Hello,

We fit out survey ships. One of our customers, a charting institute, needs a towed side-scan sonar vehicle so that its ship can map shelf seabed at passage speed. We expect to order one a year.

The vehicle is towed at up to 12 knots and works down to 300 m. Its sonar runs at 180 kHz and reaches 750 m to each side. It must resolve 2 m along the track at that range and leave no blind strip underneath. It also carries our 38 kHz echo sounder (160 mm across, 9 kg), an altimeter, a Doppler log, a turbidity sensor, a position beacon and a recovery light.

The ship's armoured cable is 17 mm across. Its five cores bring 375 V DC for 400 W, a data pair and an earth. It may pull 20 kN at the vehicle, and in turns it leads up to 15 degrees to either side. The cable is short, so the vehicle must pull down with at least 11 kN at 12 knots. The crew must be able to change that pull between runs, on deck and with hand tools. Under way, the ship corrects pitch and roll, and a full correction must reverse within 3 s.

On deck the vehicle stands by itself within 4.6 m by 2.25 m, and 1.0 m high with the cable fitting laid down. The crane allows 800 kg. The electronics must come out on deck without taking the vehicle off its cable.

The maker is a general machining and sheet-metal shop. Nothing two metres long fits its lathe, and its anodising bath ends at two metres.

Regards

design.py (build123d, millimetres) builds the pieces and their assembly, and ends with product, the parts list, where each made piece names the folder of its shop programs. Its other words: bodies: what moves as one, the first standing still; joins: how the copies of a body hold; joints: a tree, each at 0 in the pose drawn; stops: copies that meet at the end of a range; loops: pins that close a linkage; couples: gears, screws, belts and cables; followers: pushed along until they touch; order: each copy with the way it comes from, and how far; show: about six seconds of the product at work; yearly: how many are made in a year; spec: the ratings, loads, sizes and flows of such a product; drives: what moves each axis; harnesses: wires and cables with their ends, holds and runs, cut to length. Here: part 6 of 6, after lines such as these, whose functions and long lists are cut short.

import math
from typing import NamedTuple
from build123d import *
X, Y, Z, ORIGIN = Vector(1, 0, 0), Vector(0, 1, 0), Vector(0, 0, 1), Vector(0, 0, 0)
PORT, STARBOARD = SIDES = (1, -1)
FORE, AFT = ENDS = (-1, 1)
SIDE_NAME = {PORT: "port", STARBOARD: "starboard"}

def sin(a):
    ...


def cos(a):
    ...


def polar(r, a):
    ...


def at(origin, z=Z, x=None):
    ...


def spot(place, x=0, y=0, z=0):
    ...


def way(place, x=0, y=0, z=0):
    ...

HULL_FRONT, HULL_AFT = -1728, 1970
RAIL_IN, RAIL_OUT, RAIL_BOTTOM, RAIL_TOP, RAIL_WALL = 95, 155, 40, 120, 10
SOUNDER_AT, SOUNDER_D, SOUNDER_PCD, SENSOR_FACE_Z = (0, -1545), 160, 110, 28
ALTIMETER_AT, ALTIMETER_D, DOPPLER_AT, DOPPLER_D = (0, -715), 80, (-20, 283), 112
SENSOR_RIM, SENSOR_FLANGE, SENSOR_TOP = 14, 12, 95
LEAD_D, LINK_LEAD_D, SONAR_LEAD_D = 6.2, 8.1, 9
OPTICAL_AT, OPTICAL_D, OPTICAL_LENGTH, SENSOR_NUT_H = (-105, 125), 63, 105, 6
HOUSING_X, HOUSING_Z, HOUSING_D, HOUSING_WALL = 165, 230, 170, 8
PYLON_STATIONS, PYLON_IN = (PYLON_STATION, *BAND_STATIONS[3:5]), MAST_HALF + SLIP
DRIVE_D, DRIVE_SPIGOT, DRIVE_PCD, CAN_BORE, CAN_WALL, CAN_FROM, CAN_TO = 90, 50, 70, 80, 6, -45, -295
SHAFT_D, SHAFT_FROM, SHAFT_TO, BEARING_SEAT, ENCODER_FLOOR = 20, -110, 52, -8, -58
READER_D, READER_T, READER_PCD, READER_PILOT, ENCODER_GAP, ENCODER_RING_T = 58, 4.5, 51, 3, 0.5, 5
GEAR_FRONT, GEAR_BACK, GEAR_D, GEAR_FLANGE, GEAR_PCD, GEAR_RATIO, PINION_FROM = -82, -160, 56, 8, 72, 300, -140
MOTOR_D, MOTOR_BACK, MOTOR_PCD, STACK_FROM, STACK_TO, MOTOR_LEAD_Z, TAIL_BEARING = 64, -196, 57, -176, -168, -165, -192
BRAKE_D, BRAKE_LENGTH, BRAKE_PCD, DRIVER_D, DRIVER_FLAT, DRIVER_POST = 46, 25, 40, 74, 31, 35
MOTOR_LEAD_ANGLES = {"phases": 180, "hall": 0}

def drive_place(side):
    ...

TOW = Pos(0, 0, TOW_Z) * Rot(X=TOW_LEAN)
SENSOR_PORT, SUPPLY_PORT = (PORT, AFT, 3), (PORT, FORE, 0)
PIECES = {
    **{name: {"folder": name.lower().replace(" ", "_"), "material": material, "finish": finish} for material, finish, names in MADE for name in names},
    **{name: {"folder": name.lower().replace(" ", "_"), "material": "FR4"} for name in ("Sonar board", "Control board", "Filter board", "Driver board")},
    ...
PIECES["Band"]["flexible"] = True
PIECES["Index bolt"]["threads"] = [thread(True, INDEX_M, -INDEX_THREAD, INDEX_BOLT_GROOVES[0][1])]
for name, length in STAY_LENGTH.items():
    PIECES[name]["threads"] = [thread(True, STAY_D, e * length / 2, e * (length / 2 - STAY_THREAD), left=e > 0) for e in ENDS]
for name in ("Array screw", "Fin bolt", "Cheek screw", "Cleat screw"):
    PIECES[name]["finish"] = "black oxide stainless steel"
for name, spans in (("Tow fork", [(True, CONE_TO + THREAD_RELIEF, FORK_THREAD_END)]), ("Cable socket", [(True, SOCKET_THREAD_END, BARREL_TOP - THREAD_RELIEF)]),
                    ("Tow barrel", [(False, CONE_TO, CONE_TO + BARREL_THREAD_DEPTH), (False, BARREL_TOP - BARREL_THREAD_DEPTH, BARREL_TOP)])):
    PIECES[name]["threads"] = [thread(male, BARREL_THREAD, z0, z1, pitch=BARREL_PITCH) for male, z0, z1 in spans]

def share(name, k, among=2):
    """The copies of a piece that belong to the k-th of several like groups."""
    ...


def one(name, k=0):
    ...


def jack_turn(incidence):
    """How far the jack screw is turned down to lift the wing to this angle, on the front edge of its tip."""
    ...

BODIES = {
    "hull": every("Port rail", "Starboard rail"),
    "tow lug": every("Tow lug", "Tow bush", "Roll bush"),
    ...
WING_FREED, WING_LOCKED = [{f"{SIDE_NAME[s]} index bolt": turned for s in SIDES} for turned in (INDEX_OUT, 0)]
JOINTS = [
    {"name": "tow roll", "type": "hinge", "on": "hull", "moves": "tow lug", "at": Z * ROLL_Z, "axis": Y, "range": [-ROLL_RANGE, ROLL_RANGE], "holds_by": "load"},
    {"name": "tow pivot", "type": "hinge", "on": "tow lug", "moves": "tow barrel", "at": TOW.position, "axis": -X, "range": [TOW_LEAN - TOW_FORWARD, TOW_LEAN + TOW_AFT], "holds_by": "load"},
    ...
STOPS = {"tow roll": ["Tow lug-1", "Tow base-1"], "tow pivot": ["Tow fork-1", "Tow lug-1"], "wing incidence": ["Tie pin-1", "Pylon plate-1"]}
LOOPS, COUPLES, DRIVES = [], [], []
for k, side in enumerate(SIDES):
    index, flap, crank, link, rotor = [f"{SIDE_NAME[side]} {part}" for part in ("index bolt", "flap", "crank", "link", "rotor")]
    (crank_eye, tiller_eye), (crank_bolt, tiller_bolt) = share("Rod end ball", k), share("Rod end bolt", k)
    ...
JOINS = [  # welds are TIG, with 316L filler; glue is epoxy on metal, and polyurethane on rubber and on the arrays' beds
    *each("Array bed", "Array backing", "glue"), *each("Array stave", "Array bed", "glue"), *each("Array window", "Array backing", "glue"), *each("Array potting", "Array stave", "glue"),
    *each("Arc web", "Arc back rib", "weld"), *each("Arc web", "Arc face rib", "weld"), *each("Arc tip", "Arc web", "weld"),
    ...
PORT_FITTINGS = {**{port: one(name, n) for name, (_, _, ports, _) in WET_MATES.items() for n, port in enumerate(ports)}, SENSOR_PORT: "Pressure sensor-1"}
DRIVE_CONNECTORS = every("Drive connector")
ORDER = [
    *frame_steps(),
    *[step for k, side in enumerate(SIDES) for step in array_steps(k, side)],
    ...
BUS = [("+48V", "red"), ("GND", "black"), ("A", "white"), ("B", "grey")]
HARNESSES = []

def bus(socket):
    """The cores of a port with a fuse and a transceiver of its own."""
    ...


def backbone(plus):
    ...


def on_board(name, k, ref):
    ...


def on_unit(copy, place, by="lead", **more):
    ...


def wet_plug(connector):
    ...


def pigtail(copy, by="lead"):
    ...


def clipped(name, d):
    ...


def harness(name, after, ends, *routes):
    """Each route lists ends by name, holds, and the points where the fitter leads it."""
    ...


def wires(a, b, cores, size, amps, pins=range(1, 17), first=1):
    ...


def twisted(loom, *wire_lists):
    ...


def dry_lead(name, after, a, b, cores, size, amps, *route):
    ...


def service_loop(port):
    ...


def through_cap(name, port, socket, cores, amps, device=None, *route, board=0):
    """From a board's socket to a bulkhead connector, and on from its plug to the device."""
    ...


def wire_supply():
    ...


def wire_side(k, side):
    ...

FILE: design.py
def wire_link():
    port, cores = (STARBOARD, AFT, 0), backbone("+48V_J2>+48V")
    through_cap("link", (PORT, AFT, 0), "J2", backbone("+48V_J2"), 2.7, wet_plug(PORT_FITTINGS[port]), Vector(0, 1060, HOUSING_Z))
    ends = {"cap": pigtail(PORT_FITTINGS[port]), "inlet": on_board("Control", 1, "J1"), "data": on_board("Control", 1, "J2")}
    twisted(harness("link, starboard end", "@starboard rack", ends, ["cap", service_loop(port) - X * 15, "inlet"], ["cap", service_loop(port), "data"]),
            wires("cap", "inlet", cores[:2], "AWG20 PTFE", 2.7), wires("cap", "data", cores[2:], "AWG22 PTFE", 0.05, range(3, 9), first=3))


def wire_drive(k, side):
    name, place, fitted = SIDE_NAME[side], drive_place(side), share("Driver screw", k)[0]

    def around(r, angle, z):
        return spot(place, r * cos(angle), r * sin(angle), z)

    def radial(copy, r, angle, z):
        return on_unit(one(copy, k), place * at(polar(r, angle) + Z * z, polar(1, angle), polar(1, angle + 90)))

    def past_board(angle, held=True):
        glue = {"by": "glue", "on": one("Motor housing", k), "at": around(MOTOR_D / 2 + 2, angle, MOTOR_BACK + 5), "along": Y}
        return [*[glue] * held, around(35.5, angle, MOTOR_BACK - DRIVER_POST), around(32, angle, MOTOR_BACK - DRIVER_POST - 24)]

    phases, hall = MOTOR_LEAD_ANGLES.values()
    logic = [("+3V3", "red"), BUS[1]]
    dry_lead(f"{name} motor", fitted, radial("Stator", 22.5, phases, MOTOR_LEAD_Z), {**on_board("Driver", k, "J2"), "fitted_in_place": True}, [("W", "blue"), ("V", "yellow"), ("U", "brown")], "AWG24 PTFE", 1.3, *past_board(phases - 8))
    dry_lead(f"{name} Hall sensors", fitted, radial("Stator", 22.5, hall, MOTOR_LEAD_Z), {**on_board("Driver", k, "J4"), "fitted_in_place": True}, [*logic, ("H1", "white"), ("H2", "orange"), ("H3", "grey")], "AWG28 PTFE", 0.02,
             *past_board(hall - 3))
    dry_lead(f"{name} brake", fitted, radial("Brake", BRAKE_D / 2, 188, MOTOR_BACK - 14), on_board("Driver", k, "J3"), [BUS[0], ("BRAKE", "violet")], "AWG26 PTFE", 0.15, *past_board(189, False))
    dry_lead(f"{name} encoder", fitted, on_unit(one("Encoder reader", k), place * at((0, 25, ENCODER_FLOOR - READER_T), -Z, X)), on_board("Driver", k, "J5"), [*logic, ("ANGLE", "white")], "AWG28 PTFE", 0.02,
             around(32, 90, GEAR_FRONT - GEAR_FLANGE), around(34, 55, PINION_FROM), *past_board(20))
    dry_lead(f"{name} drive, in the can", fitted, pigtail(DRIVE_CONNECTORS[k]), on_board("Driver", k, "J1"), BUS, "AWG22 PTFE", 1.5,
             *[around(28, 270 - 80 * n, CAN_TO + 28 + n) for n in range(4)])  # coiled, so that the cap can be held aside while it is plugged in


def wire_instruments():
    through_cap("echo sounder", (PORT, FORE, 1), "J3", bus("J3"), 0.4, on_unit("Echo sounder-1", Pos(*SOUNDER_AT, RAIL_TOP), "mould"), Vector(60, -1590, 245))
    through_cap("optical sensor", (STARBOARD, FORE, 1), "J3", bus("J3"), 0.05, on_unit("Optical sensor-1", Pos(OPTICAL_AT[0], HULL_FRONT - 35, OPTICAL_AT[1] + OPTICAL_D / 2), "mould"))
    through_cap("altimeter", (STARBOARD, FORE, 0), "J5", bus("J5"), 0.05, on_unit("Altimeter-1", Pos(*ALTIMETER_AT, SENSOR_TOP), "mould"),
                *clipped("Lead clip", LEAD_D)[:3], Vector(-35, -1465, 280), Vector(-80, -1520, 255))
    through_cap("Doppler log", (STARBOARD, AFT, 3), "J5", bus("J5"), 0.15, on_unit("Doppler log-1", Pos(*DOPPLER_AT, SENSOR_TOP), "mould"),
                Vector(-20, PYLON_STATIONS[-1], 145), *clipped("Lead clip", LEAD_D)[3:], Vector(-50, 950, 215), Vector(-130, 1020, 190))
    through_cap("pressure sensor", SENSOR_PORT, "J5", bus("J5"), 0.05)


wire_supply()
for k, side in enumerate(SIDES):
    wire_side(k, side)
    wire_drive(k, side)
wire_link()
wire_instruments()

product = {
    "name": "Towed long-range side-scan sonar vehicle",
    "yearly": 1,
    "pieces": PIECES,
    "bodies": BODIES,
    "joins": JOINS,
    "joints": JOINTS,
    "stops": [{"joint": joint["name"], "at": a, "between": STOPS[joint["name"]]} for joint in JOINTS if joint["name"] in STOPS for a in joint["range"]],
    "followers": [{"joint": "wing incidence", "between": ["Jack screw-1", "Jack pad-1"], "toward": -1}],
    "loops": LOOPS,
    "couples": COUPLES,
    "drives": DRIVES,
    "order": ORDER,
    "harnesses": HARNESSES,
    "show": [{"move": WING_FREED, "seconds": 0.5}, {"move": {"wing jack": jack_turn(10)}, "seconds": 1}, {"move": WING_LOCKED, "seconds": 0.5},
             {"move": {"tow pivot": -40, "port flap": 20, "starboard flap": 20}, "seconds": 1.2}, {"move": {"tow pivot": -15, "tow roll": -12, "port flap": -20, "starboard flap": -20}, "seconds": 2},
             {"move": {"tow pivot": -25, "tow roll": 12, "port flap": 15}, "seconds": 1.8}, {"move": {"tow pivot": 0, "tow roll": 0, "port flap": 0, "starboard flap": 0}, "seconds": 1}],
    # Estimated mass in air, and the loads of 12 knots at 300 m
    "spec": {"grams": 700000, "size": [2000, None, None], "volts": 375, "watts": 400, "ip": 68,
             "loads": [{"on": "Cable socket-1", "newtons": 20000, "way": way(TOW, z=1)}, {"joint": "wing incidence", "newton_metres": 2000},
                       *[{"joint": f"{SIDE_NAME[s]} flap", "newton_metres": 40} for s in SIDES]]},
}
